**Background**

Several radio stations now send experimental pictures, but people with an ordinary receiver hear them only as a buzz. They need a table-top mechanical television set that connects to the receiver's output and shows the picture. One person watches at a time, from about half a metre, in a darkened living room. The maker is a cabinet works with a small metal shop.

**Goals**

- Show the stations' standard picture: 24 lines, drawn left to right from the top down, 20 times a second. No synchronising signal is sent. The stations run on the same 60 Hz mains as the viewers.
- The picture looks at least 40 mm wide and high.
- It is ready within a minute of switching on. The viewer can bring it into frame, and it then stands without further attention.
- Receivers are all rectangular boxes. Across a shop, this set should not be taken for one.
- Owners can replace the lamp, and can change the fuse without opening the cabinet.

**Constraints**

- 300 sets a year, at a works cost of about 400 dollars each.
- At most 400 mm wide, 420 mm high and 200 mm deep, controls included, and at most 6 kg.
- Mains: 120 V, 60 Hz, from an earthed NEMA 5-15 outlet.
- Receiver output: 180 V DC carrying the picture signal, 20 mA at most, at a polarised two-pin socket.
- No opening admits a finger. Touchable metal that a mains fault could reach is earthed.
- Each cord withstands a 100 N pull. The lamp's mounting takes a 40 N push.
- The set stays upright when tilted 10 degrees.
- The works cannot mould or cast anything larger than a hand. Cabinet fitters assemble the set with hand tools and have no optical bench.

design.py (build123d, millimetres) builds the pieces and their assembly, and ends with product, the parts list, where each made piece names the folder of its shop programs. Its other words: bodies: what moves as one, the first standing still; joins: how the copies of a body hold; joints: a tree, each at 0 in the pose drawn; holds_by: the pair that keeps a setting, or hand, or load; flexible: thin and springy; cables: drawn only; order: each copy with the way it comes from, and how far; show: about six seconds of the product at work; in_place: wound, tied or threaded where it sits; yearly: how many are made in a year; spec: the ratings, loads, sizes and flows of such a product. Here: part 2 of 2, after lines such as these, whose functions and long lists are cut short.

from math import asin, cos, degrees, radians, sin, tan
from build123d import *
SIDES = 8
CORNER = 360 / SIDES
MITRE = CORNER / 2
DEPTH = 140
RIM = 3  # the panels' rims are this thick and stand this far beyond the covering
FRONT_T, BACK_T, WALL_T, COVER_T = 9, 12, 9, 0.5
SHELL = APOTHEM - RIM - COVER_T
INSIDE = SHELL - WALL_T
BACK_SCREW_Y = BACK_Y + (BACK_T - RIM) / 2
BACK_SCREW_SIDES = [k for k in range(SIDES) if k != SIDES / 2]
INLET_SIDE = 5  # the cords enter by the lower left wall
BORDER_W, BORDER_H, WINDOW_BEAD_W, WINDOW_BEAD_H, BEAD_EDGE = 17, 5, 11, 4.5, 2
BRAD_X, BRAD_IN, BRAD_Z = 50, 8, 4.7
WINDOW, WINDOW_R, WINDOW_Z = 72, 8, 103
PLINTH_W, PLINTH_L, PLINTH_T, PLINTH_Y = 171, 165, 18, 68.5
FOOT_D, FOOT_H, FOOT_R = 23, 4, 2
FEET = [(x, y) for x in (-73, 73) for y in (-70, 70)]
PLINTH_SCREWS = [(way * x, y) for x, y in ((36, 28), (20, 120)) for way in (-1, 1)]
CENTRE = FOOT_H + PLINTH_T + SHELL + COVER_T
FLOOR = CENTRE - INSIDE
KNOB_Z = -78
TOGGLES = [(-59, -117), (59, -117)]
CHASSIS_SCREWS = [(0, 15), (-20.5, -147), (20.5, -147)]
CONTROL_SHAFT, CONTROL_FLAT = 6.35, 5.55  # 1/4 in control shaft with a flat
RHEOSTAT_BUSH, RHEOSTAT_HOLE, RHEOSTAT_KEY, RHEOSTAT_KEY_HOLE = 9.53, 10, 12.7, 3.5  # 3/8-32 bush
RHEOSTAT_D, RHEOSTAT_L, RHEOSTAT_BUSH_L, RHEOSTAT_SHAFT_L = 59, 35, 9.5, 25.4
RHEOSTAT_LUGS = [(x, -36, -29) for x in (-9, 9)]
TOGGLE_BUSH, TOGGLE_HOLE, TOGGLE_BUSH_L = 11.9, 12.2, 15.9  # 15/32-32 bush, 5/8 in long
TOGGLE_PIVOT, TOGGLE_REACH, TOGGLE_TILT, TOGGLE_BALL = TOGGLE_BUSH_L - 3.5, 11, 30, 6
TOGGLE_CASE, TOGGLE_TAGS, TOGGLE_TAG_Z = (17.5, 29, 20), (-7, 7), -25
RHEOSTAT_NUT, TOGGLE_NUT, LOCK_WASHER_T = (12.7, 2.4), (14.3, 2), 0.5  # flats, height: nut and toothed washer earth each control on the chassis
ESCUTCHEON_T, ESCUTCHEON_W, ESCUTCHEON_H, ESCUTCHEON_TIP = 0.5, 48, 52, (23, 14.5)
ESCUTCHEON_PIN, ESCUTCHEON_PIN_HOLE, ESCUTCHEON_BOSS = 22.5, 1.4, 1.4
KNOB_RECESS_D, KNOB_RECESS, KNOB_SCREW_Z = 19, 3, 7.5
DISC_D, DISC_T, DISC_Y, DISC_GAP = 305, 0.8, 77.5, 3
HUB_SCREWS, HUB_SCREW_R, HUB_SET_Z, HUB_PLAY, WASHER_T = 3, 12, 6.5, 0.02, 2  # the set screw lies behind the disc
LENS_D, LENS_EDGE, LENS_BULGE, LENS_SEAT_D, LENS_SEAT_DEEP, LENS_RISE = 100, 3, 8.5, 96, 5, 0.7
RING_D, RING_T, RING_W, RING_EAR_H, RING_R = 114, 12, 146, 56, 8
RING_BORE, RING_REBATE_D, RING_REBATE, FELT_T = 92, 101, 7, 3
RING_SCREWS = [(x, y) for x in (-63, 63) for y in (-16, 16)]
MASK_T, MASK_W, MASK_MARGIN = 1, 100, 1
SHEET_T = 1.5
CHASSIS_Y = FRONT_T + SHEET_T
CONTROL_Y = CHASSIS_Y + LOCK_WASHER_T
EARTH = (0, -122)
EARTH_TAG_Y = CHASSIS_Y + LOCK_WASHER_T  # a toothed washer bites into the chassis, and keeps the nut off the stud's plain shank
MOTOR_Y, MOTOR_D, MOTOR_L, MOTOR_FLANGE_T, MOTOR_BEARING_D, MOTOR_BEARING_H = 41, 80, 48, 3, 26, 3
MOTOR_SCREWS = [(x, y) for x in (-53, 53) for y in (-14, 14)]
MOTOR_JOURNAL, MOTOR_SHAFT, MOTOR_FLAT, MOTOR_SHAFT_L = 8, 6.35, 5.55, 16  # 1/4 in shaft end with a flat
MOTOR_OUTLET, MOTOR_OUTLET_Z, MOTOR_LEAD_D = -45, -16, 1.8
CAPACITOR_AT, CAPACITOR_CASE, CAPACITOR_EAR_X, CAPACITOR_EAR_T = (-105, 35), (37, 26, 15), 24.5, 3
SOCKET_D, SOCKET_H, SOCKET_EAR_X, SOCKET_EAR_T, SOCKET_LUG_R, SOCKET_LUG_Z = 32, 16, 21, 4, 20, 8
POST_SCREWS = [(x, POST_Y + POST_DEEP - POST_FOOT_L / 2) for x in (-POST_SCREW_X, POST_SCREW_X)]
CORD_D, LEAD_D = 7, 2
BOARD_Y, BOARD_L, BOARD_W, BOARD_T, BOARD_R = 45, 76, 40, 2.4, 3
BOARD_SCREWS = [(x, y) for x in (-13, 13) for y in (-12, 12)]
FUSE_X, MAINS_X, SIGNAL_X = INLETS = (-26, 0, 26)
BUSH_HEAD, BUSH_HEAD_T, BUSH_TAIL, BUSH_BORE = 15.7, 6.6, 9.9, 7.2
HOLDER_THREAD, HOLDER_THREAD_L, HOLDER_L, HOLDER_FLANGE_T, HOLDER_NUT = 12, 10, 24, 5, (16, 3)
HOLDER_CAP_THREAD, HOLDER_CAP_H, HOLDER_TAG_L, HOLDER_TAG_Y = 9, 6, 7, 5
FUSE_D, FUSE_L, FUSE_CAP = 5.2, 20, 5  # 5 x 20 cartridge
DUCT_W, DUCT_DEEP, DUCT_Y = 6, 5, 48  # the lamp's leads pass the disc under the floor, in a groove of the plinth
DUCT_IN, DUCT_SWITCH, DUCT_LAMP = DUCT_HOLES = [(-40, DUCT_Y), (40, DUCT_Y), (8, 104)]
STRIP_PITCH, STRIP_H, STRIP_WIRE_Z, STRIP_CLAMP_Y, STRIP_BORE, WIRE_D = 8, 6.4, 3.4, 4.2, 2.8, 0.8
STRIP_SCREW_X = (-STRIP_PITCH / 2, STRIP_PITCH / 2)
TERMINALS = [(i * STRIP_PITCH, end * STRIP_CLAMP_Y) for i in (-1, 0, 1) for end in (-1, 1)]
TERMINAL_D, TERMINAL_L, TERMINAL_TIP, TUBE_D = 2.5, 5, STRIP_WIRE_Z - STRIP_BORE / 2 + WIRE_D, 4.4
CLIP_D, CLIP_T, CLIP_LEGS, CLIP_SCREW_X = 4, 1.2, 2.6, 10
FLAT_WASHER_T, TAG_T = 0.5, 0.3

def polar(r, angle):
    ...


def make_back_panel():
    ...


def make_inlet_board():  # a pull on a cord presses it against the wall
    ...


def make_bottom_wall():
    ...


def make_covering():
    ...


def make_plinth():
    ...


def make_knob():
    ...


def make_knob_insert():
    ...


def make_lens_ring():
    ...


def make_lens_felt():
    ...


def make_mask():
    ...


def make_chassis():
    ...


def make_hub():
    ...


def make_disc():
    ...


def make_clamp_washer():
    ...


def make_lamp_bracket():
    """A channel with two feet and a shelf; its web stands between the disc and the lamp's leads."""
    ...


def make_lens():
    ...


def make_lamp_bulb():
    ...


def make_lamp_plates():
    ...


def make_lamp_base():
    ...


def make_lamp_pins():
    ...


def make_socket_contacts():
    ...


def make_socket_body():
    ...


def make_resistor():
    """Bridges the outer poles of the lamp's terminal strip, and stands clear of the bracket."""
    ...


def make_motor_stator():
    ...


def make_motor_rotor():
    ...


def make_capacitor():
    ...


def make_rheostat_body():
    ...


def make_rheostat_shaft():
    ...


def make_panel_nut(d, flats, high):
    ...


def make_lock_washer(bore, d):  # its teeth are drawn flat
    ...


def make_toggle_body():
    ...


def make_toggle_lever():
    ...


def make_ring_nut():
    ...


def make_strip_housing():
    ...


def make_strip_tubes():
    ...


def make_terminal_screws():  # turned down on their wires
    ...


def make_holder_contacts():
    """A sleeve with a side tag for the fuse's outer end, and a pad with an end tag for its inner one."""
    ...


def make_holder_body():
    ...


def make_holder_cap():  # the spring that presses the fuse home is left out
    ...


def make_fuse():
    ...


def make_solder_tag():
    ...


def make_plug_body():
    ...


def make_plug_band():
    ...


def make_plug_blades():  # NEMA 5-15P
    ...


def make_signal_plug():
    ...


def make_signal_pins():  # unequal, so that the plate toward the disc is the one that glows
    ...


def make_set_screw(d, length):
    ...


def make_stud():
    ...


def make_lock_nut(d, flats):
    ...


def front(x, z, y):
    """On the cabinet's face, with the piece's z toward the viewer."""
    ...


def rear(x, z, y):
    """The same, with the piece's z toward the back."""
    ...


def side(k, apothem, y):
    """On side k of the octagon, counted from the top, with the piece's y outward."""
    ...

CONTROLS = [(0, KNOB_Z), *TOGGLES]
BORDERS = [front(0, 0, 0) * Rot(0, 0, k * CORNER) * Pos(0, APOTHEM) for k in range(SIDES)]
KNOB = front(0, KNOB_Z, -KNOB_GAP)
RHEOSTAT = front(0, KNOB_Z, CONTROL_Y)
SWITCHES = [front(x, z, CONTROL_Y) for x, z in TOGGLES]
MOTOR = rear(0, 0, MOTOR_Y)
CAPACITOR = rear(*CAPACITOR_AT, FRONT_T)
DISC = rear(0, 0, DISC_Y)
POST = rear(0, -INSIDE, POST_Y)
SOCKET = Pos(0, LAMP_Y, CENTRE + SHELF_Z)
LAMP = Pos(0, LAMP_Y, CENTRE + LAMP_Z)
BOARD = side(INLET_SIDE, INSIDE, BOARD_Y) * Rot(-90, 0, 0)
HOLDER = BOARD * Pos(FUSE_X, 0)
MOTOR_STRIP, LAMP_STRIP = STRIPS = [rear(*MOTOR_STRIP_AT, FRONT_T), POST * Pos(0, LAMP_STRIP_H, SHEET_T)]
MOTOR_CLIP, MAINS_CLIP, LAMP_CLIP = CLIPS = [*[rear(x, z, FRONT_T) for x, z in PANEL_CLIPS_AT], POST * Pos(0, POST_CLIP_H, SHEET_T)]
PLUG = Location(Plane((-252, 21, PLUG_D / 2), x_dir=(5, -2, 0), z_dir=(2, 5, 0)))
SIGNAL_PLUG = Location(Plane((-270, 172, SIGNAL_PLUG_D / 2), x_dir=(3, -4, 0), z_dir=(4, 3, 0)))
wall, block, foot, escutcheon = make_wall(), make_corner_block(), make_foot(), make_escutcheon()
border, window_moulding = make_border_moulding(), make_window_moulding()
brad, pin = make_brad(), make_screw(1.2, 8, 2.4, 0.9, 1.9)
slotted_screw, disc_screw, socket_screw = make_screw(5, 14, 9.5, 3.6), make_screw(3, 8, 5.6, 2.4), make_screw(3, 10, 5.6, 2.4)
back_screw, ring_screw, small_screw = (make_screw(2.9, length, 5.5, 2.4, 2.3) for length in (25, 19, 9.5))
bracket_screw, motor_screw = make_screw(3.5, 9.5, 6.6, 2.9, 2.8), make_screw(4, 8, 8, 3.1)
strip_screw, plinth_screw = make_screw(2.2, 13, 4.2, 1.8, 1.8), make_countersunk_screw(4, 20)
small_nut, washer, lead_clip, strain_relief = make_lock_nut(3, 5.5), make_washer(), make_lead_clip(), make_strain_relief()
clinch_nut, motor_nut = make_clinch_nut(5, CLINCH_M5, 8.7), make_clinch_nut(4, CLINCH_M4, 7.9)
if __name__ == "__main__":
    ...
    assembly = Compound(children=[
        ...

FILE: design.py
        side(SIDES / 2, SHELL, RIM) * make_bottom_wall(),  # Bottom wall-1
        *[side(k + 0.5, INSIDE / cos(radians(MITRE)), FRONT_T) * block for k in range(SIDES)],  # Corner block
        rear(0, 0, RIM) * make_covering(),  # Covering-1
        *[place * border for place in BORDERS],  # Border moulding

        *[place * Pos(x, -BRAD_IN, BRAD_Z) * brad for place in BORDERS for x in (-BRAD_X, BRAD_X)],  # Brad
        *[front(0, WINDOW_Z, 0) * Rot(0, 0, 90 * k) * Pos(0, WINDOW / 2 + WINDOW_BEAD_W) * window_moulding for k in range(4)],  # Window moulding
        Pos(0, PLINTH_Y, FOOT_H) * make_plinth(),  # Plinth-1
        *[Pos(x, PLINTH_Y + y, FOOT_H) * foot for x, y in FEET],  # Foot
        *[Pos(x, y, FLOOR) * plinth_screw for x, y in PLINTH_SCREWS],  # Plinth screw
        rear(0, WINDOW_Z, FRONT_T + LENS_RISE) * make_lens(),  # Lens-1
        front(0, WINDOW_Z, FRONT_T + RING_REBATE) * make_lens_felt(),  # Lens felt-1
        front(0, WINDOW_Z, FRONT_T + RING_T) * make_lens_ring(),  # Lens ring-1
        rear(0, WINDOW_Z, FRONT_T + RING_T) * make_mask(),  # Mask-1
        *[rear(x, WINDOW_Z + z, FRONT_T + RING_T + MASK_T) * ring_screw for x, z in RING_SCREWS],  # Ring screw
        rear(0, 0, FRONT_T) * make_chassis(),  # Chassis-1
        *[rear(x, z, CHASSIS_Y) * clinch_nut for x, z in CHASSIS_SCREWS],  # Clinch nut
        *[front(x, z, 0) * Rot(0, 0, 60) * slotted_screw for x, z in CHASSIS_SCREWS],  # Slotted screw
        rear(*EARTH, FRONT_T) * make_stud(),  # Earth stud-1
        rear(*EARTH, CHASSIS_Y) * make_lock_washer(4.3, 8),  # Earth washer-1
        rear(*EARTH, EARTH_TAG_Y) * make_solder_tag(),  # Earth tag-1
        rear(*EARTH, EARTH_TAG_Y + TAG_T) * make_lock_nut(4, 7),  # Earth nut-1
        MOTOR * make_motor_stator(),  # Motor stator-1
        MOTOR * make_motor_rotor(),  # Motor rotor-1
        *[front(x, z, MOTOR_Y - SHEET_T) * motor_nut for x, z in MOTOR_SCREWS],  # Motor nut
        *[rear(x, z, MOTOR_Y + MOTOR_FLANGE_T) * motor_screw for x, z in MOTOR_SCREWS],  # Motor screw
        CAPACITOR * make_capacitor(),  # Run capacitor-1
        CAPACITOR * Pos(CAPACITOR_EAR_X, 0, CAPACITOR_EAR_T) * small_screw,  # Capacitor screw-1
        DISC * make_hub(),  # Hub-1
        DISC * Location((0, MOTOR_SHAFT / 2 - MOTOR_FLAT - 5, HUB_SET_Z), (90, 0, 0)) * make_set_screw(4, 5),  # Hub set screw-1
        DISC * make_disc(),  # Scanning disc-1
        DISC * Pos(0, 0, DISC_T) * make_clamp_washer(),  # Clamp washer-1
        *[DISC * place * Pos(0, 0, DISC_T + WASHER_T) * disc_screw for place in PolarLocations(HUB_SCREW_R, HUB_SCREWS, 90)],  # Disc screw
        *[front(x, z, 0) * escutcheon for x, z in CONTROLS],  # Escutcheon
        *[front(x, z + dz, -ESCUTCHEON_T - ESCUTCHEON_BOSS) * pin for x, z in CONTROLS for dz in (-ESCUTCHEON_PIN, ESCUTCHEON_PIN)],  # Escutcheon pin
        *[place * make_toggle_body() for place in SWITCHES],  # Toggle body
        *[place * make_toggle_lever() for place in SWITCHES],  # Toggle lever
        *[place * make_lock_washer(TOGGLE_HOLE, 15.2) for place in SWITCHES],  # Toggle washer
        *[front(x, z, FRONT_T) * make_panel_nut(TOGGLE_BUSH, *TOGGLE_NUT) for x, z in TOGGLES],  # Toggle nut
        *[front(x, z, -ESCUTCHEON_T) * make_ring_nut() for x, z in TOGGLES],  # Ring nut
        RHEOSTAT * make_rheostat_body(),  # Rheostat body-1
        RHEOSTAT * make_rheostat_shaft(),  # Rheostat shaft-1
        RHEOSTAT * make_lock_washer(RHEOSTAT_HOLE, 17.5),  # Rheostat washer-1
        front(0, KNOB_Z, FRONT_T) * make_panel_nut(RHEOSTAT_BUSH, *RHEOSTAT_NUT),  # Panel nut-1
        KNOB * make_knob(),  # Knob-1
        KNOB * make_knob_insert(),  # Knob insert-1
        KNOB * Location((0, CONTROL_SHAFT / 2 - CONTROL_FLAT - 6, KNOB_SCREW_Z), (90, 0, 0)) * make_set_screw(3, 6),  # Knob set screw-1
        *[place * make_strip_housing() for place in STRIPS],  # Terminal strip housing
        *[place * make_strip_tubes() for place in STRIPS],  # Terminal strip tubes
        *[place * make_terminal_screws() for place in STRIPS],  # Terminal strip screws
        *[place * Pos(x, 0, STRIP_H) * strip_screw for place in STRIPS for x in STRIP_SCREW_X],  # Strip screw
        BOARD * Pos(0, 0, -BOARD_T) * make_inlet_board(),  # Inlet board-1
        *[BOARD * Location((x, y, -BOARD_T), (180, 0, 0)) * small_screw for x, y in BOARD_SCREWS],  # Board screw
        *[BOARD * Pos(x, 0) * strain_relief for x in (MAINS_X, SIGNAL_X)],  # Strain relief
        HOLDER * make_holder_body(),  # Fuse holder body-1
        HOLDER * make_holder_contacts(),  # Fuse holder contacts-1
        HOLDER * Location((0, 0, -BOARD_T), (180, 0, 0)) * make_panel_nut(HOLDER_THREAD, *HOLDER_NUT),  # Fuse holder nut-1
        HOLDER * make_holder_cap(),  # Fuse holder cap-1
        HOLDER * Pos(0, 0, -FUSE_L / 2) * make_fuse(),  # Fuse-1
        *[place * lead_clip for place in CLIPS],  # Lead clip
        *[place * Pos(CLIP_SCREW_X, 0, CLIP_LEGS) * washer for place in CLIPS],  # Clip washer
        *[place * Pos(CLIP_SCREW_X, 0, CLIP_LEGS + FLAT_WASHER_T) * small_screw for place in CLIPS],  # Clip screw
        front(0, 0, DEPTH) * make_back_panel(),  # Back panel-1
        *[side(k, SHELL + COVER_T, BACK_SCREW_Y) * Rot(-90, 0, 0) * back_screw for k in BACK_SCREW_SIDES],  # Back screw
        POST * make_lamp_bracket(),  # Lamp bracket-1
        *[Pos(x, y, FLOOR + SHEET_T) * bracket_screw for x, y in POST_SCREWS],  # Bracket screw
        SOCKET * make_socket_body(),  # Socket body-1
        SOCKET * make_socket_contacts(),  # Socket contacts-1
        *[SOCKET * Pos(x, 0, SOCKET_EAR_T) * socket_screw for x in (-SOCKET_EAR_X, SOCKET_EAR_X)],  # Socket screw
        *[SOCKET * Location((x, 0, -SHEET_T), (180, 0, 0)) * small_nut for x in (-SOCKET_EAR_X, SOCKET_EAR_X)],  # Socket nut
        LAMP_STRIP * make_resistor(),  # Ballast resistor-1
        LAMP * make_lamp_bulb(),  # Lamp bulb-1
        LAMP * make_lamp_plates(),  # Lamp plates-1
        LAMP * make_lamp_base(),  # Lamp base-1
        LAMP * make_lamp_pins(),  # Lamp pins-1
        PLUG * make_plug_body(),  # Mains plug body-1
        PLUG * make_plug_band(),  # Mains plug band-1
        PLUG * make_plug_blades(),  # Mains plug blades-1
        SIGNAL_PLUG * make_signal_plug(),  # Signal plug body-1
        SIGNAL_PLUG * make_signal_pins(),  # Signal plug pins-1
    ])


# ---- Wiring

def cable(d, finish, *points):
    """A cable through the points, each with the direction from the point before to the point after."""
    p = [Vector(q) for q in points]
    ways = [(p[min(i + 1, len(p) - 1)] - p[max(i - 1, 0)]).normalized() for i in range(len(p))]
    return {"d": d, "finish": finish, "through": [["cabinet", list(q), list(way)] for q, way in zip(p, ways)]}


def on(place, x, y, z):
    return tuple((place * Pos(x, y, z)).position)


def pole(strip, i, end):
    """Into pole i of a terminal strip, from below (-1) or above (1)."""
    return [on(strip, i * STRIP_PITCH, end * y, STRIP_WIRE_Z) for y in (12, STRIP_CLAMP_Y)]


def clipped(clip, x, z=0):
    """Upward through a clip, off its middle by x and z."""
    return [on(clip, x, y, CLIP_T + CLIP_D / 2 + z) for y in (-9, 0, 9)]

def inlet(x):
    """From a cord's stripped end out through its strain relief and the wall."""
    return [on(BOARD, x, 0, z) for z in (-BUSH_TAIL - 5, 0, WALL_T, 2 * WALL_T)]


def ducted(start, end, lane):
    """Down through the floor, along the plinth's groove, and up again; two leads lie one above the other."""
    z = FOOT_H + PLINTH_T - DUCT_DEEP / 2 + lane * LEAD_D / 2
    a, b = (Vector(*hole, z) for hole in (start, end))
    turn = Vector(b.X, a.Y, z)
    runs = [p + (q - p) * t for p, q in ((a, turn), (turn, b)) if p != q for t in (4 / (q - p).length, 0.5, 1 - 4 / (q - p).length)]
    down, up = ([(x, y + lane * LEAD_D / 2, FLOOR + h) for h in (4, -6)] for x, y in (start, end))
    return [*down, *runs, *reversed(up)]


def motor_lead(i):
    x, z = polar(0.6 * MOTOR_LEAD_D, 90 - 120 * i)
    outlet = [on(MOTOR * Rot(0, 0, MOTOR_OUTLET), MOTOR_D / 2 + out, x, MOTOR_OUTLET_Z + z) for out in (1, 8)]
    return [*outlet, (-60 - x, 15 + z, 162), *clipped(MOTOR_CLIP, x, z), on(MOTOR_STRIP, 4 * i - 14, 38 + 3 * i, 6), *pole(MOTOR_STRIP, i, 1)]


def capacitor_lead(way, i):
    x, y, z = way * CAPACITOR_CASE[0] / 4, -CAPACITOR_CASE[1] / 2, CAPACITOR_CASE[2] / 2
    return [on(CAPACITOR, x, y, z), on(CAPACITOR, x, y - 10, z + 3), *pole(MOTOR_STRIP, i, 1)]


def socket_lead(way):
    """From the clip up round the shelf's edge to the lug of a thick pin."""
    lug = on(SOCKET, *polar(SOCKET_LUG_R + 1, 90 + 45 * way), SOCKET_LUG_Z)
    return [*clipped(LAMP_CLIP, way * LEAD_D / 2), (-8 * way, 114, 190), (-14 * way, 123, 206), lug]


AUXILIARY, MAIN, NEUTRAL = SWITCHED, MINUS, BALLASTED = (-1, 0, 1)  # the poles of the motor's strip and of the lamp's
FUSE_IN, FUSE_OUT = on(HOLDER, 0, 0, 1 - HOLDER_L - HOLDER_TAG_L), on(HOLDER, 0, HOLDER_TAG_Y, 1 - HOLDER_THREAD_L - HOLDER_TAG_L)
MAINS_END, SIGNAL_END = inlet(MAINS_X)[0], inlet(SIGNAL_X)[0]
MAINS_FORK, SIGNAL_FORK = (-283, 95, 4), (-303, 214, 8)
MOTOR_SWITCH, LAMP_SWITCH = ([on(place, 0, y, TOGGLE_TAG_Z) for y in TOGGLE_TAGS] for place in SWITCHES)
RHEOSTAT_IN, RHEOSTAT_OUT = (on(RHEOSTAT, x, y + 1, z) for x, y, z in RHEOSTAT_LUGS)
BRAID = "#c47a3c fabric"
CABLES = [
    # Mains: plug, fuse, switch, rheostat, strip, motor and back; earth, the longest core, to the chassis
    # The leads inside are silicone rubber, and each plug's cores go on to terminals within it
    cable(CORD_D, BRAID, *inlet(MAINS_X), (-138, 62, 48), (-134, 100, 22), (-142, 124, 13), (-160, 126, 12), (-186, 113, 12), (-212, 99, 6), (-241, 95, 5), MAINS_FORK),
    cable(3, BRAID, MAINS_FORK, (-293, 84, 10), (-289, 57, 16), (-275, 25, 17), (-259, 9, 17), on(PLUG, 0, -2, -3), on(PLUG, 0, -2, 6)),
    cable(3, "#5a4a3c fabric", MAINS_FORK, (-292, 89, 17), (-285, 60, 23), (-271, 28, 23), (-259, 13, 21), on(PLUG, -1, 2, -3), on(PLUG, -1, 2, 6)),
    cable(LEAD_D, "#8a5430 fabric", MAINS_FORK, (-285, 78, 3), (-275, 48, 4), (-266, 22, 9), (-254, 11, 14), on(PLUG, 2, 0, -3), on(PLUG, 2, 0, 6)),
    cable(LEAD_D, "black rubber", MAINS_END, (-98, 45, 102), (-102, 45, 116), FUSE_IN),
    cable(LEAD_D, "white rubber", MAINS_END, (-94, 36, 100), (-87, 18, 118), *clipped(MAINS_CLIP, LEAD_D / 2), (-104, 19, 144), *pole(MOTOR_STRIP, NEUTRAL, -1)),
    cable(LEAD_D, "green rubber", MAINS_END, (-90, 36, 92), (-78, 22, 70), (-62, 18, 54), (-24, 19, 56), on(rear(*EARTH, EARTH_TAG_Y), 0, -12, TAG_T)),
    cable(LEAD_D, "black rubber", FUSE_OUT, (-113, 33, 110), (-84, 32, 104), (-66, 40, 90), MOTOR_SWITCH[1]),
    cable(LEAD_D, "black rubber", MOTOR_SWITCH[0], (-45, 41, 72), (-22, 41, 75), RHEOSTAT_IN),
    cable(LEAD_D, "black rubber", RHEOSTAT_OUT, (4, 33, 75), (-20, 24, 78), (-42, 16, 99), (-76, 14, 117), *clipped(MAINS_CLIP, -LEAD_D / 2),
          (-87, 15, 152), (-99, 17, 146), *pole(MOTOR_STRIP, MAIN, -1)),
    *[cable(MOTOR_LEAD_D, f"{colour} rubber", *motor_lead(i)) for i, colour in ((AUXILIARY, "brown"), (MAIN, "black"), (NEUTRAL, "white"))],
    *[cable(MOTOR_LEAD_D, "brown rubber", *capacitor_lead(way, i)) for way, i in ((-1, AUXILIARY), (1, MAIN))],
    # Signal: plug, switch, duct, strip, ballast resistor, lamp and back. Two terminal screws free the lamp's bracket from the cabinet's leads
    cable(CORD_D, BRAID, *inlet(SIGNAL_X), (-118, 58, 30), (-117, 88, 9), (-134, 107, 4), (-166, 112, 4), (-202, 128, 5), (-240, 146, 5), (-266, 152, 8),
          (-268, 158, 24), (-272, 174, 29), (-284, 194, 16), (-299, 182, 11), (-282, 144, 17), (-254, 120, 22), (-244, 142, 17), (-233, 130, 13), (-247, 99, 15),
          (-280, 109, 18), (-319, 147, 18), (-336, 191, 16), (-326, 212, 14), SIGNAL_FORK),
    cable(3, BRAID, SIGNAL_FORK, (-298, 204, 4), (-322, 206, 5), (-331, 186, 5), (-325, 180, 4)),
    cable(3, "#5a4a3c fabric", SIGNAL_FORK, (-318, 218, 5), (-338, 196, 4), (-322, 156, 3), (-303, 160, 3)),
    cable(3, "red rubber", (-325, 180, 4), (-312, 188, 4), (-292, 184, 6), on(SIGNAL_PLUG, -3, 0, -6), on(SIGNAL_PLUG, -3, 0, 0)),
    cable(3, "red rubber", (-303, 160, 3), (-296, 170, 4), (-286, 164, 7), on(SIGNAL_PLUG, 3, 0, -6), on(SIGNAL_PLUG, 3, 0, 0)),
    cable(LEAD_D, "red rubber", SIGNAL_END, (-74, 46, 65), (-48, 47, 46), *ducted(DUCT_IN, DUCT_SWITCH, -1), (48, 44, 54), LAMP_SWITCH[0]),
    cable(LEAD_D, "red rubber", LAMP_SWITCH[1], (48, 46, 74), *ducted(DUCT_SWITCH, DUCT_LAMP, 1), *pole(LAMP_STRIP, SWITCHED, -1)),
    cable(LEAD_D, "blue rubber", SIGNAL_END, (-74, 49, 65), (-48, 50, 46), *ducted(DUCT_IN, DUCT_LAMP, 1), *pole(LAMP_STRIP, MINUS, -1)),
    cable(LEAD_D, "red rubber", *reversed(pole(LAMP_STRIP, BALLASTED, -1)), (-15, 99, 69), (-20, 99, 86), (-15, 98, 125), *socket_lead(1)),
    cable(LEAD_D, "blue rubber", *reversed(pole(LAMP_STRIP, MINUS, 1)), (1, 96, 115), *socket_lead(-1)),
]


# ---- Product

def copies(name, count):
    return [f"{name}-{i + 1}" for i in range(count)]


def put(names, way, travel):
    return {"put": names.split(", ") if isinstance(names, str) else names, "from": way, "travel": travel}


def made(name, material, finish):
    return {name: {"folder": name.lower().replace(" ", "_"), "material": material, "finish": finish}}


def unit(bought, *parts):
    return {name: {"bought": bought, "material": material, "finish": finish, "grams": grams, "threads": threads} for name, material, finish, grams, *threads in parts}


def thread(male, d, pitch, start, end, at=(0, 0)):
    return {"male": male, "d": d, "pitch": pitch, "from": [*at, start], "to": [*at, end]}


def strip_parts(i):
    return [f"Terminal strip {part}-{i}" for part in ("housing", "tubes", "screws")]


def outward(k, by=1):
    return [by * sin(radians(k * CORNER)), 0, by * cos(radians(k * CORNER))]


def over_the_ball(start):
    """Off a toggle's bush from y = start, then down and over its lever."""
    return [[0, CONTROL_Y - TOGGLE_BUSH_L - start - 0.2, 0], [0, 0, -3.5], [0, -20, 0]]


AHEAD, BEHIND, ABOVE, BELOW = [0, -1, 0], [0, 1, 0], [0, 0, 1], [0, 0, -1]
OUTSIDE, WITHIN = outward(INLET_SIDE), outward(INLET_SIDE, -1)
TPI_32 = 25.4 / 32
WALLS = copies("Wall", 4) + ["Bottom wall-1", "Inlet wall-1", "Wall-5", "Wall-6"]
RED_WOOD, BLACK_PAINT = "#5e2a14 mahogany", "#2b2a26 paint"

product = {
    "name": "Octagonal scanning-disc television viewer",
    "yearly": 300,
    "pieces": {
        **made("Front panel", "plywood", RED_WOOD),  # both panels are mahogany-faced and stained under the varnish
        **made("Back panel", "plywood", RED_WOOD),
        **made("Wall", "plywood", "black paint"),
        **made("Inlet wall", "plywood", "black paint"),
        **made("Inlet board", "phenolic laminate", "#4a2c1a plastic"),
        **made("Bottom wall", "plywood", "black paint"),
        **made("Corner block", "pine", "black paint"),
        **made("Covering", "leather", "#45443c leather"),
        **made("Border moulding", "mahogany", RED_WOOD),
        **made("Window moulding", "mahogany", RED_WOOD),
        **made("Plinth", "plywood", BLACK_PAINT),
        **made("Foot", "beech", BLACK_PAINT),
        **made("Escutcheon", "brass C260", "#6b5a44 bronze"),  # the bronze is a chemical darkening of the brass
        **made("Knob", "bakelite", "#5e2119 plastic"),
        **made("Knob insert", "brass C360", "brass"),
        **made("Lens ring", "plywood", "black paint"),
        **made("Lens felt", "felt", "black felt"),
        **made("Mask", "steel DC01", "black paint"),
        **made("Chassis", "steel DC01", "zinc steel"),
        **made("Hub", "brass C360", "brass"),
        **made("Scanning disc", "aluminium 5052-H32", "black anodised"),
        **made("Clamp washer", "brass C260", "brass"),
        **made("Lamp bracket", "steel DC01", "zinc steel"),
        **unit("biconvex glass magnifying lens, 100 mm across, f 150 mm", ("Lens", "glass", "clear glass", 228)),
        **unit("flat-plate neon glow lamp for 180 V DC, burning at 150 V, 3 W at most, 38 mm plates, four-pin UX base", ("Lamp bulb", "glass", "clear glass", 31),
               ("Lamp plates", "nickel", "nickel", 15), ("Lamp base", "bakelite", "black plastic", 14), ("Lamp pins", "brass", "nickel", 3)),
        **unit("four-pin UX valve socket, 500 V", ("Socket body", "bakelite", "#4a2c1a plastic", 16), ("Socket contacts", "phosphor bronze", "tinned", 4)),
        **unit("fusible flameproof resistor 2.2 kohm, 2 W", ("Ballast resistor", "ceramic", "#3f6b4a paint", 0.8)),
        **unit("hysteresis synchronous capacitor motor 120 V 60 Hz, 15 W, 0.13 A, six poles, 1200 rpm, 12 mN m, anticlockwise, ball bearings, three leads, thermally protected",
               ("Motor stator", "electrical steel", "black paint", 700), ("Motor rotor", "steel", "steel", 125)),
        **unit("flat film capacitor for the motor, 1.5 uF 250 V AC, with an ear and two leads", ("Run capacitor", "abs filled with film and resin", "black plastic", 20)),
        **unit("wire-wound rheostat 750 ohm, 50 W, 0.26 A, 300 V, 3/8-32 bush 3/8 in long, shaft 1 in", ("Rheostat shaft", "steel", "steel", 6),
               ("Rheostat body", "ceramic", "#55584f ceramic", 145, thread(True, RHEOSTAT_BUSH, TPI_32, 1, RHEOSTAT_BUSH_L))),
        **unit("thin panel nut 3/8-32, hexagon 12.7, 2.4 thick, brass", ("Panel nut", "brass", "nickel", 1.5, thread(False, RHEOSTAT_BUSH, TPI_32, 0, RHEOSTAT_NUT[1]))),
        **unit("thin panel nut 15/32-32, hexagon 14.3, 2 thick, brass", ("Toggle nut", "brass", "nickel", 1.2, thread(False, TOGGLE_BUSH, TPI_32, 0, TOGGLE_NUT[1]))),
        **unit("internal-tooth lock washer for a 3/8 in bush", ("Rheostat washer", "spring steel", "zinc steel", 0.6)),
        **unit("internal-tooth lock washer for a 15/32 in bush", ("Toggle washer", "spring steel", "zinc steel", 0.3)),
        **unit("ball-lever toggle switch, long 15/32-32 bush of 5/8 in with keyway, on-off, SPST, 3 A 250 V", ("Toggle lever", "brass", "#b07c50 bronze", 3.5),
               ("Toggle body", "brass and bakelite", "#77705f bronze", 21, thread(True, TOGGLE_BUSH, TPI_32, 0.5, TOGGLE_BUSH_L))),
        **unit("knurled ring nut 15/32-32", ("Ring nut", "brass", "#77705f bronze", 1.4, thread(False, TOGGLE_BUSH, TPI_32, 0, 2.2))),
        **unit("three-way screw terminal strip, 450 V, 24 A", ("Terminal strip housing", "pa6", "white plastic", 2.6),
               ("Terminal strip tubes", "brass", "brass", 2.9, *[thread(False, TERMINAL_D, 0.45, STRIP_WIRE_Z, STRIP_WIRE_Z + TUBE_D / 2, at) for at in TERMINALS]),
               ("Terminal strip screws", "steel", "zinc steel", 2, *[thread(True, TERMINAL_D, 0.45, TERMINAL_TIP, TERMINAL_TIP + TERMINAL_L, at) for at in TERMINALS])),
        **unit("touch-proof panel fuse holder 5 x 20 with screw cap and solder tags, 250 V 6.3 A", ("Fuse holder contacts", "brass", "tinned", 1),
               ("Fuse holder body", "bakelite", "black plastic", 2.5, thread(True, HOLDER_THREAD, 1, -1, -HOLDER_THREAD_L), thread(False, HOLDER_CAP_THREAD, 1, 0, HOLDER_FLANGE_T)),
               ("Fuse holder cap", "bakelite", "black plastic", 1.5, thread(True, HOLDER_CAP_THREAD, 1, 0, HOLDER_FLANGE_T)),
               ("Fuse holder nut", "pa6", "black plastic", 0.4, thread(False, HOLDER_THREAD, 1, 0, HOLDER_NUT[1]))),
        **unit("cartridge fuse 5 x 20, slow-blow, 0.16 A 250 V", ("Fuse", "glass", "clear glass", 1)),  # at 1.5 times this the rheostat is still within its rating
        **unit("strain relief bushing, hole 12.7 x 11.4, round cord 7.2", ("Strain relief", "pa6", "black plastic", 1.6)),
        **unit("round mains plug NEMA 5-15P, 125 V 15 A", ("Mains plug body", "bakelite", "#232323 plastic", 40),
               ("Mains plug band", "brass", "#6b5a44 bronze", 4), ("Mains plug blades", "brass", "brass", 6)),
        **unit("polarised two-pin plug for the radio's 180 V DC output", ("Signal plug body", "bakelite", "#55524a plastic", 8), ("Signal plug pins", "brass", "nickel", 2)),
        **unit("internal-tooth lock washer DIN 6797 J for an M4 stud, 4.3 x 8 x 0.5", ("Earth washer", "spring steel", "zinc steel", 0.1)),
        **unit("earthing solder tag for an M4 stud", ("Earth tag", "brass, tinned", "tinned", 0.15)),
        **unit("brass nail 1.2 x 8, round head 2.4", ("Escutcheon pin", "brass", "#6b5a44 bronze", 0.09)),
        **unit("nail 1 x 15, lost head 1.5, steel", ("Brad", "mild steel wire", "#5a3a26 paint", 0.1)),  # bright wire, its head touched in after driving
        **unit("slotted round-head screw M5 x 14", ("Slotted screw", "steel", "#77705f nickel", 3.5, thread(True, 5, 0.8, 0, -14))),
        "Lead clip": {"bought": "nylon P-clip 4 mm, 10 wide, M4, black", "material": "pa6", "finish": "black plastic", "grams": 0.5, "flexible": True},
        "Back screw": {"bought": "TAPPING 2.9x25", "finish": "blackened steel"},
        **{name: {"bought": size} for name, size in {
            "Plinth screw": "WOOD 4x20", "Ring screw": "TAPPING 2.9x19", "Strip screw": "TAPPING 2.2x13", "Clip screw": "TAPPING 2.9x9.5",
            "Board screw": "TAPPING 2.9x9.5", "Capacitor screw": "TAPPING 2.9x9.5", "Bracket screw": "TAPPING 3.5x9.5", "Disc screw": "ISO7045 M3x8",
            "Socket screw": "ISO7045 M3x10", "Socket nut": "ISO10511 M3", "Hub set screw": "ISO4026 M4x5", "Knob set screw": "ISO4026 M3x6",
            "Clinch nut": "CLINCH M5", "Earth stud": "STUD M4x8", "Earth nut": "ISO10511 M4", "Motor nut": "CLINCH M4",
            "Motor screw": "ISO7045 M4x8", "Clip washer": "ISO7089 M3"}.items()},
    },
    "bodies": {
        "cabinet": ["Front panel-1"],
        "disc": ["Motor rotor-1", "Hub-1", "Hub set screw-1", "Scanning disc-1", "Clamp washer-1", *copies("Disc screw", HUB_SCREWS)],
        "knob": ["Rheostat shaft-1", "Knob-1", "Knob insert-1", "Knob set screw-1"],
        "motor lever": ["Toggle lever-1"],
        "lamp lever": ["Toggle lever-2"],
    },
    "joins": [
        *[[name, "Front panel-1", "glue"] for name in WALLS + copies("Border moulding", SIDES) + copies("Window moulding", 4)],
        *[[WALLS[k - 1], WALLS[k], "glue"] for k in range(SIDES)],
        *[[f"Corner block-{k + 1}", WALLS[(k + i) % SIDES], "glue"] for k in range(SIDES) for i in (0, 1)],
        *[["Covering-1", name, "glue"] for name in WALLS],
        *[[name, "Plinth-1", "glue"] for name in copies("Foot", 4)],
        *[[name, "Chassis-1", "press"] for name in copies("Clinch nut", 3) + copies("Motor nut", 4) + ["Earth stud-1"]],
        ["Knob-1", "Knob insert-1", "overmould"],
        ["Lamp bulb-1", "Lamp base-1", "glue"],
        ["Lamp plates-1", "Lamp base-1", "glue"],  # their wires are sealed in the bulb's glass stem
        ["Lamp pins-1", "Lamp base-1", "glue"],  # staked in the base by the lamp's maker
        ["Lamp pins-1", "Socket contacts-1", "press"],  # the contacts are sprung, and the lamp pulls out by hand
        *[[name, "Inlet board-1", "snap"] for name in copies("Strain relief", 2)],
        # Thread-locking compound
        *[[name, "Hub-1", "glue"] for name in ["Hub set screw-1", *copies("Disc screw", HUB_SCREWS)]],
        *[[f"Slotted screw-{i}", f"Clinch nut-{i}", "glue"] for i in (1, 2, 3)],
        *[[f"Motor screw-{i}", f"Motor nut-{i}", "glue"] for i in (1, 2, 3, 4)],
        ["Knob set screw-1", "Knob insert-1", "glue"],
    ],
    "joints": [
        {"name": "scan", "type": "hinge", "on": "cabinet", "moves": "disc", "at": [0, MOTOR_Y, CENTRE], "axis": BEHIND},
        {"name": "speed", "type": "hinge", "on": "cabinet", "moves": "knob", "at": on(RHEOSTAT, 0, 0, 0), "axis": BEHIND, "range": [-150, 150],
         "holds_by": ["Rheostat shaft-1", "Rheostat body-1"]},
        *[{"name": f"{name} switch", "type": "hinge", "on": "cabinet", "moves": f"{name} lever", "at": on(SWITCHES[i], 0, 0, TOGGLE_PIVOT), "axis": [-1, 0, 0],
           "range": [0, 2 * TOGGLE_TILT], "holds_by": [f"Toggle lever-{i + 1}", f"Toggle body-{i + 1}"]} for i, name in enumerate(("motor", "lamp"))],
    ],
    "cables": CABLES,
    "order": [
        {"put": ["Front panel-1"]},
        *[put(name, BEHIND, 20) for name in WALLS],
        put(copies("Corner block", SIDES), BEHIND, DEPTH),
        {"put": ["Covering-1"], "in_place": "wound"},
        *[put(name, AHEAD, 20) for name in copies("Border moulding", SIDES) + copies("Window moulding", 4)],
        put(copies("Brad", 2 * SIDES), AHEAD, 20),  # the wood is glued bare, and painted and varnished only now
        {"group": "plinth", "steps": [{"put": ["Plinth-1"]}, put(copies("Foot", 4), BELOW, 15)]},
        put("@plinth", BELOW, 20),  # the lamp's leads are laid in its groove first
        put(copies("Plinth screw", 4), ABOVE, 30),
        {"group": "inlet", "steps": [
            {"put": ["Inlet board-1"]}, put("Fuse holder body-1, Fuse holder contacts-1", OUTSIDE, 40), put("Fuse holder nut-1", WITHIN, 35),
            put(copies("Strain relief", 2), OUTSIDE, 20)]},  # each is closed round its cord
        {"put": ["@inlet"], "path": [outward(INLET_SIDE, -15), [0, DEPTH, 0]]},
        put(copies("Board screw", 4), WITHIN, 20),
        *[put(name, OUTSIDE, 35) for name in ("Fuse-1", "Fuse holder cap-1")],
        *[put(name, BEHIND, DEPTH) for name in (strip_parts(1), copies("Strip screw", 2), "Run capacitor-1", "Capacitor screw-1",
                                                copies("Lead clip", 2), copies("Clip washer", 2), copies("Clip screw", 2))],
        {"group": "chassis", "steps": [
            {"put": ["Chassis-1"]}, put(copies("Clinch nut", 3), BEHIND, 60), put(copies("Motor nut", 4), AHEAD, 40), put("Earth stud-1", AHEAD, 20),
            *[put(name, BEHIND, 20) for name in ("Earth washer-1", "Earth tag-1", "Earth nut-1", "Rheostat washer-1", copies("Toggle washer", 2))],
            *[{"put": [f"Toggle body-{i}", f"Toggle lever-{i}"], "path": [[0, TOGGLE_BUSH_L + 0.5, 0], [0, 0, 3], [0, 30, 0]]} for i in (1, 2)],
            {"put": copies("Toggle nut", 2), "path": over_the_ball(FRONT_T)},
            put("Rheostat body-1, Rheostat shaft-1", BEHIND, 40), put("Panel nut-1", AHEAD, 30),
            put("Motor stator-1, Motor rotor-1", BEHIND, 40), put(copies("Motor screw", 4), BEHIND, 30)]},
        put("@chassis", BEHIND, DEPTH + 20),
        put(copies("Slotted screw", 3), AHEAD, 25),
        put("Escutcheon-1", AHEAD, 25),
        {"put": ["Escutcheon-2", "Escutcheon-3"], "path": over_the_ball(0)},
        {"put": copies("Ring nut", 2), "path": over_the_ball(-ESCUTCHEON_T)},
        put(copies("Escutcheon pin", 6), AHEAD, 15),
        {"group": "knob", "steps": [{"put": ["Knob insert-1"]}, put("Knob-1", AHEAD, 20)]},  # the knob is moulded round its insert
        put("@knob", AHEAD, 25),
        put("Knob set screw-1", BELOW, 20),
        *[put(name, BEHIND, DEPTH) for name in ("Lens-1", "Lens felt-1", "Lens ring-1", "Mask-1", copies("Ring screw", 4))],
        {"group": "disc", "steps": [{"put": ["Hub-1"]}, *[put(name, BEHIND, 20) for name in ("Scanning disc-1", "Clamp washer-1", copies("Disc screw", HUB_SCREWS))]]},
        put("@disc", BEHIND, 80),  # the front is wired first
        put("Hub set screw-1", BELOW, 20),
        {"group": "lamp", "steps": [
            {"put": ["Lamp bracket-1"]}, put("Socket body-1, Socket contacts-1", ABOVE, 20), put(copies("Socket screw", 2), ABOVE, 25), put(copies("Socket nut", 2), BELOW, 15),
            *[put(name, BEHIND, 40) for name in (strip_parts(2), "Strip screw-3, Strip screw-4", "Lead clip-3", "Clip washer-3", "Clip screw-3")],
            put("Ballast resistor-1", ABOVE, 15)]},
        put("@lamp", BEHIND, 60),
        put(copies("Bracket screw", 2), ABOVE, 20),
        {"put": ["Lamp bulb-1", "Lamp plates-1", "Lamp base-1", "Lamp pins-1"], "path": [[0, 0, 16], [0, 60, 0]]},
        put("Back panel-1", BEHIND, 20),
        *[put(f"Back screw-{i + 1}", outward(k), 30) for i, k in enumerate(BACK_SCREW_SIDES)],
        put("Mains plug body-1, Mains plug band-1, Mains plug blades-1", ABOVE, 50),
        put("Signal plug body-1, Signal plug pins-1", ABOVE, 50),
    ],
    "show": [
        {"move": {"motor switch": 2 * TOGGLE_TILT}, "seconds": 0.5},
        {"move": {"scan": 360, "speed": 120}, "seconds": 1.5},
        {"move": {"lamp switch": 2 * TOGGLE_TILT, "scan": 720}, "seconds": 0.5, "steady": True},
        {"light": True, "move": {"scan": 1700, "speed": -40}, "seconds": 1, "steady": True},
        {"light": True, "move": {"scan": 2700, "speed": 120}, "seconds": 1, "steady": True},
        {"light": True, "move": {"scan": 4320}, "seconds": 1.5, "steady": True},
    ],
    "spec": {"volts": 120, "watts": 15, "grams": 5200, "hot": {"Rheostat body-1": 65, "Motor stator-1": 80},
             "loads": [{"on": "Strain relief-1", "newtons": 100, "way": OUTSIDE}, {"on": "Socket body-1", "newtons": 40, "way": BELOW}, {"joint": "speed", "newton_metres": 1}]},
}
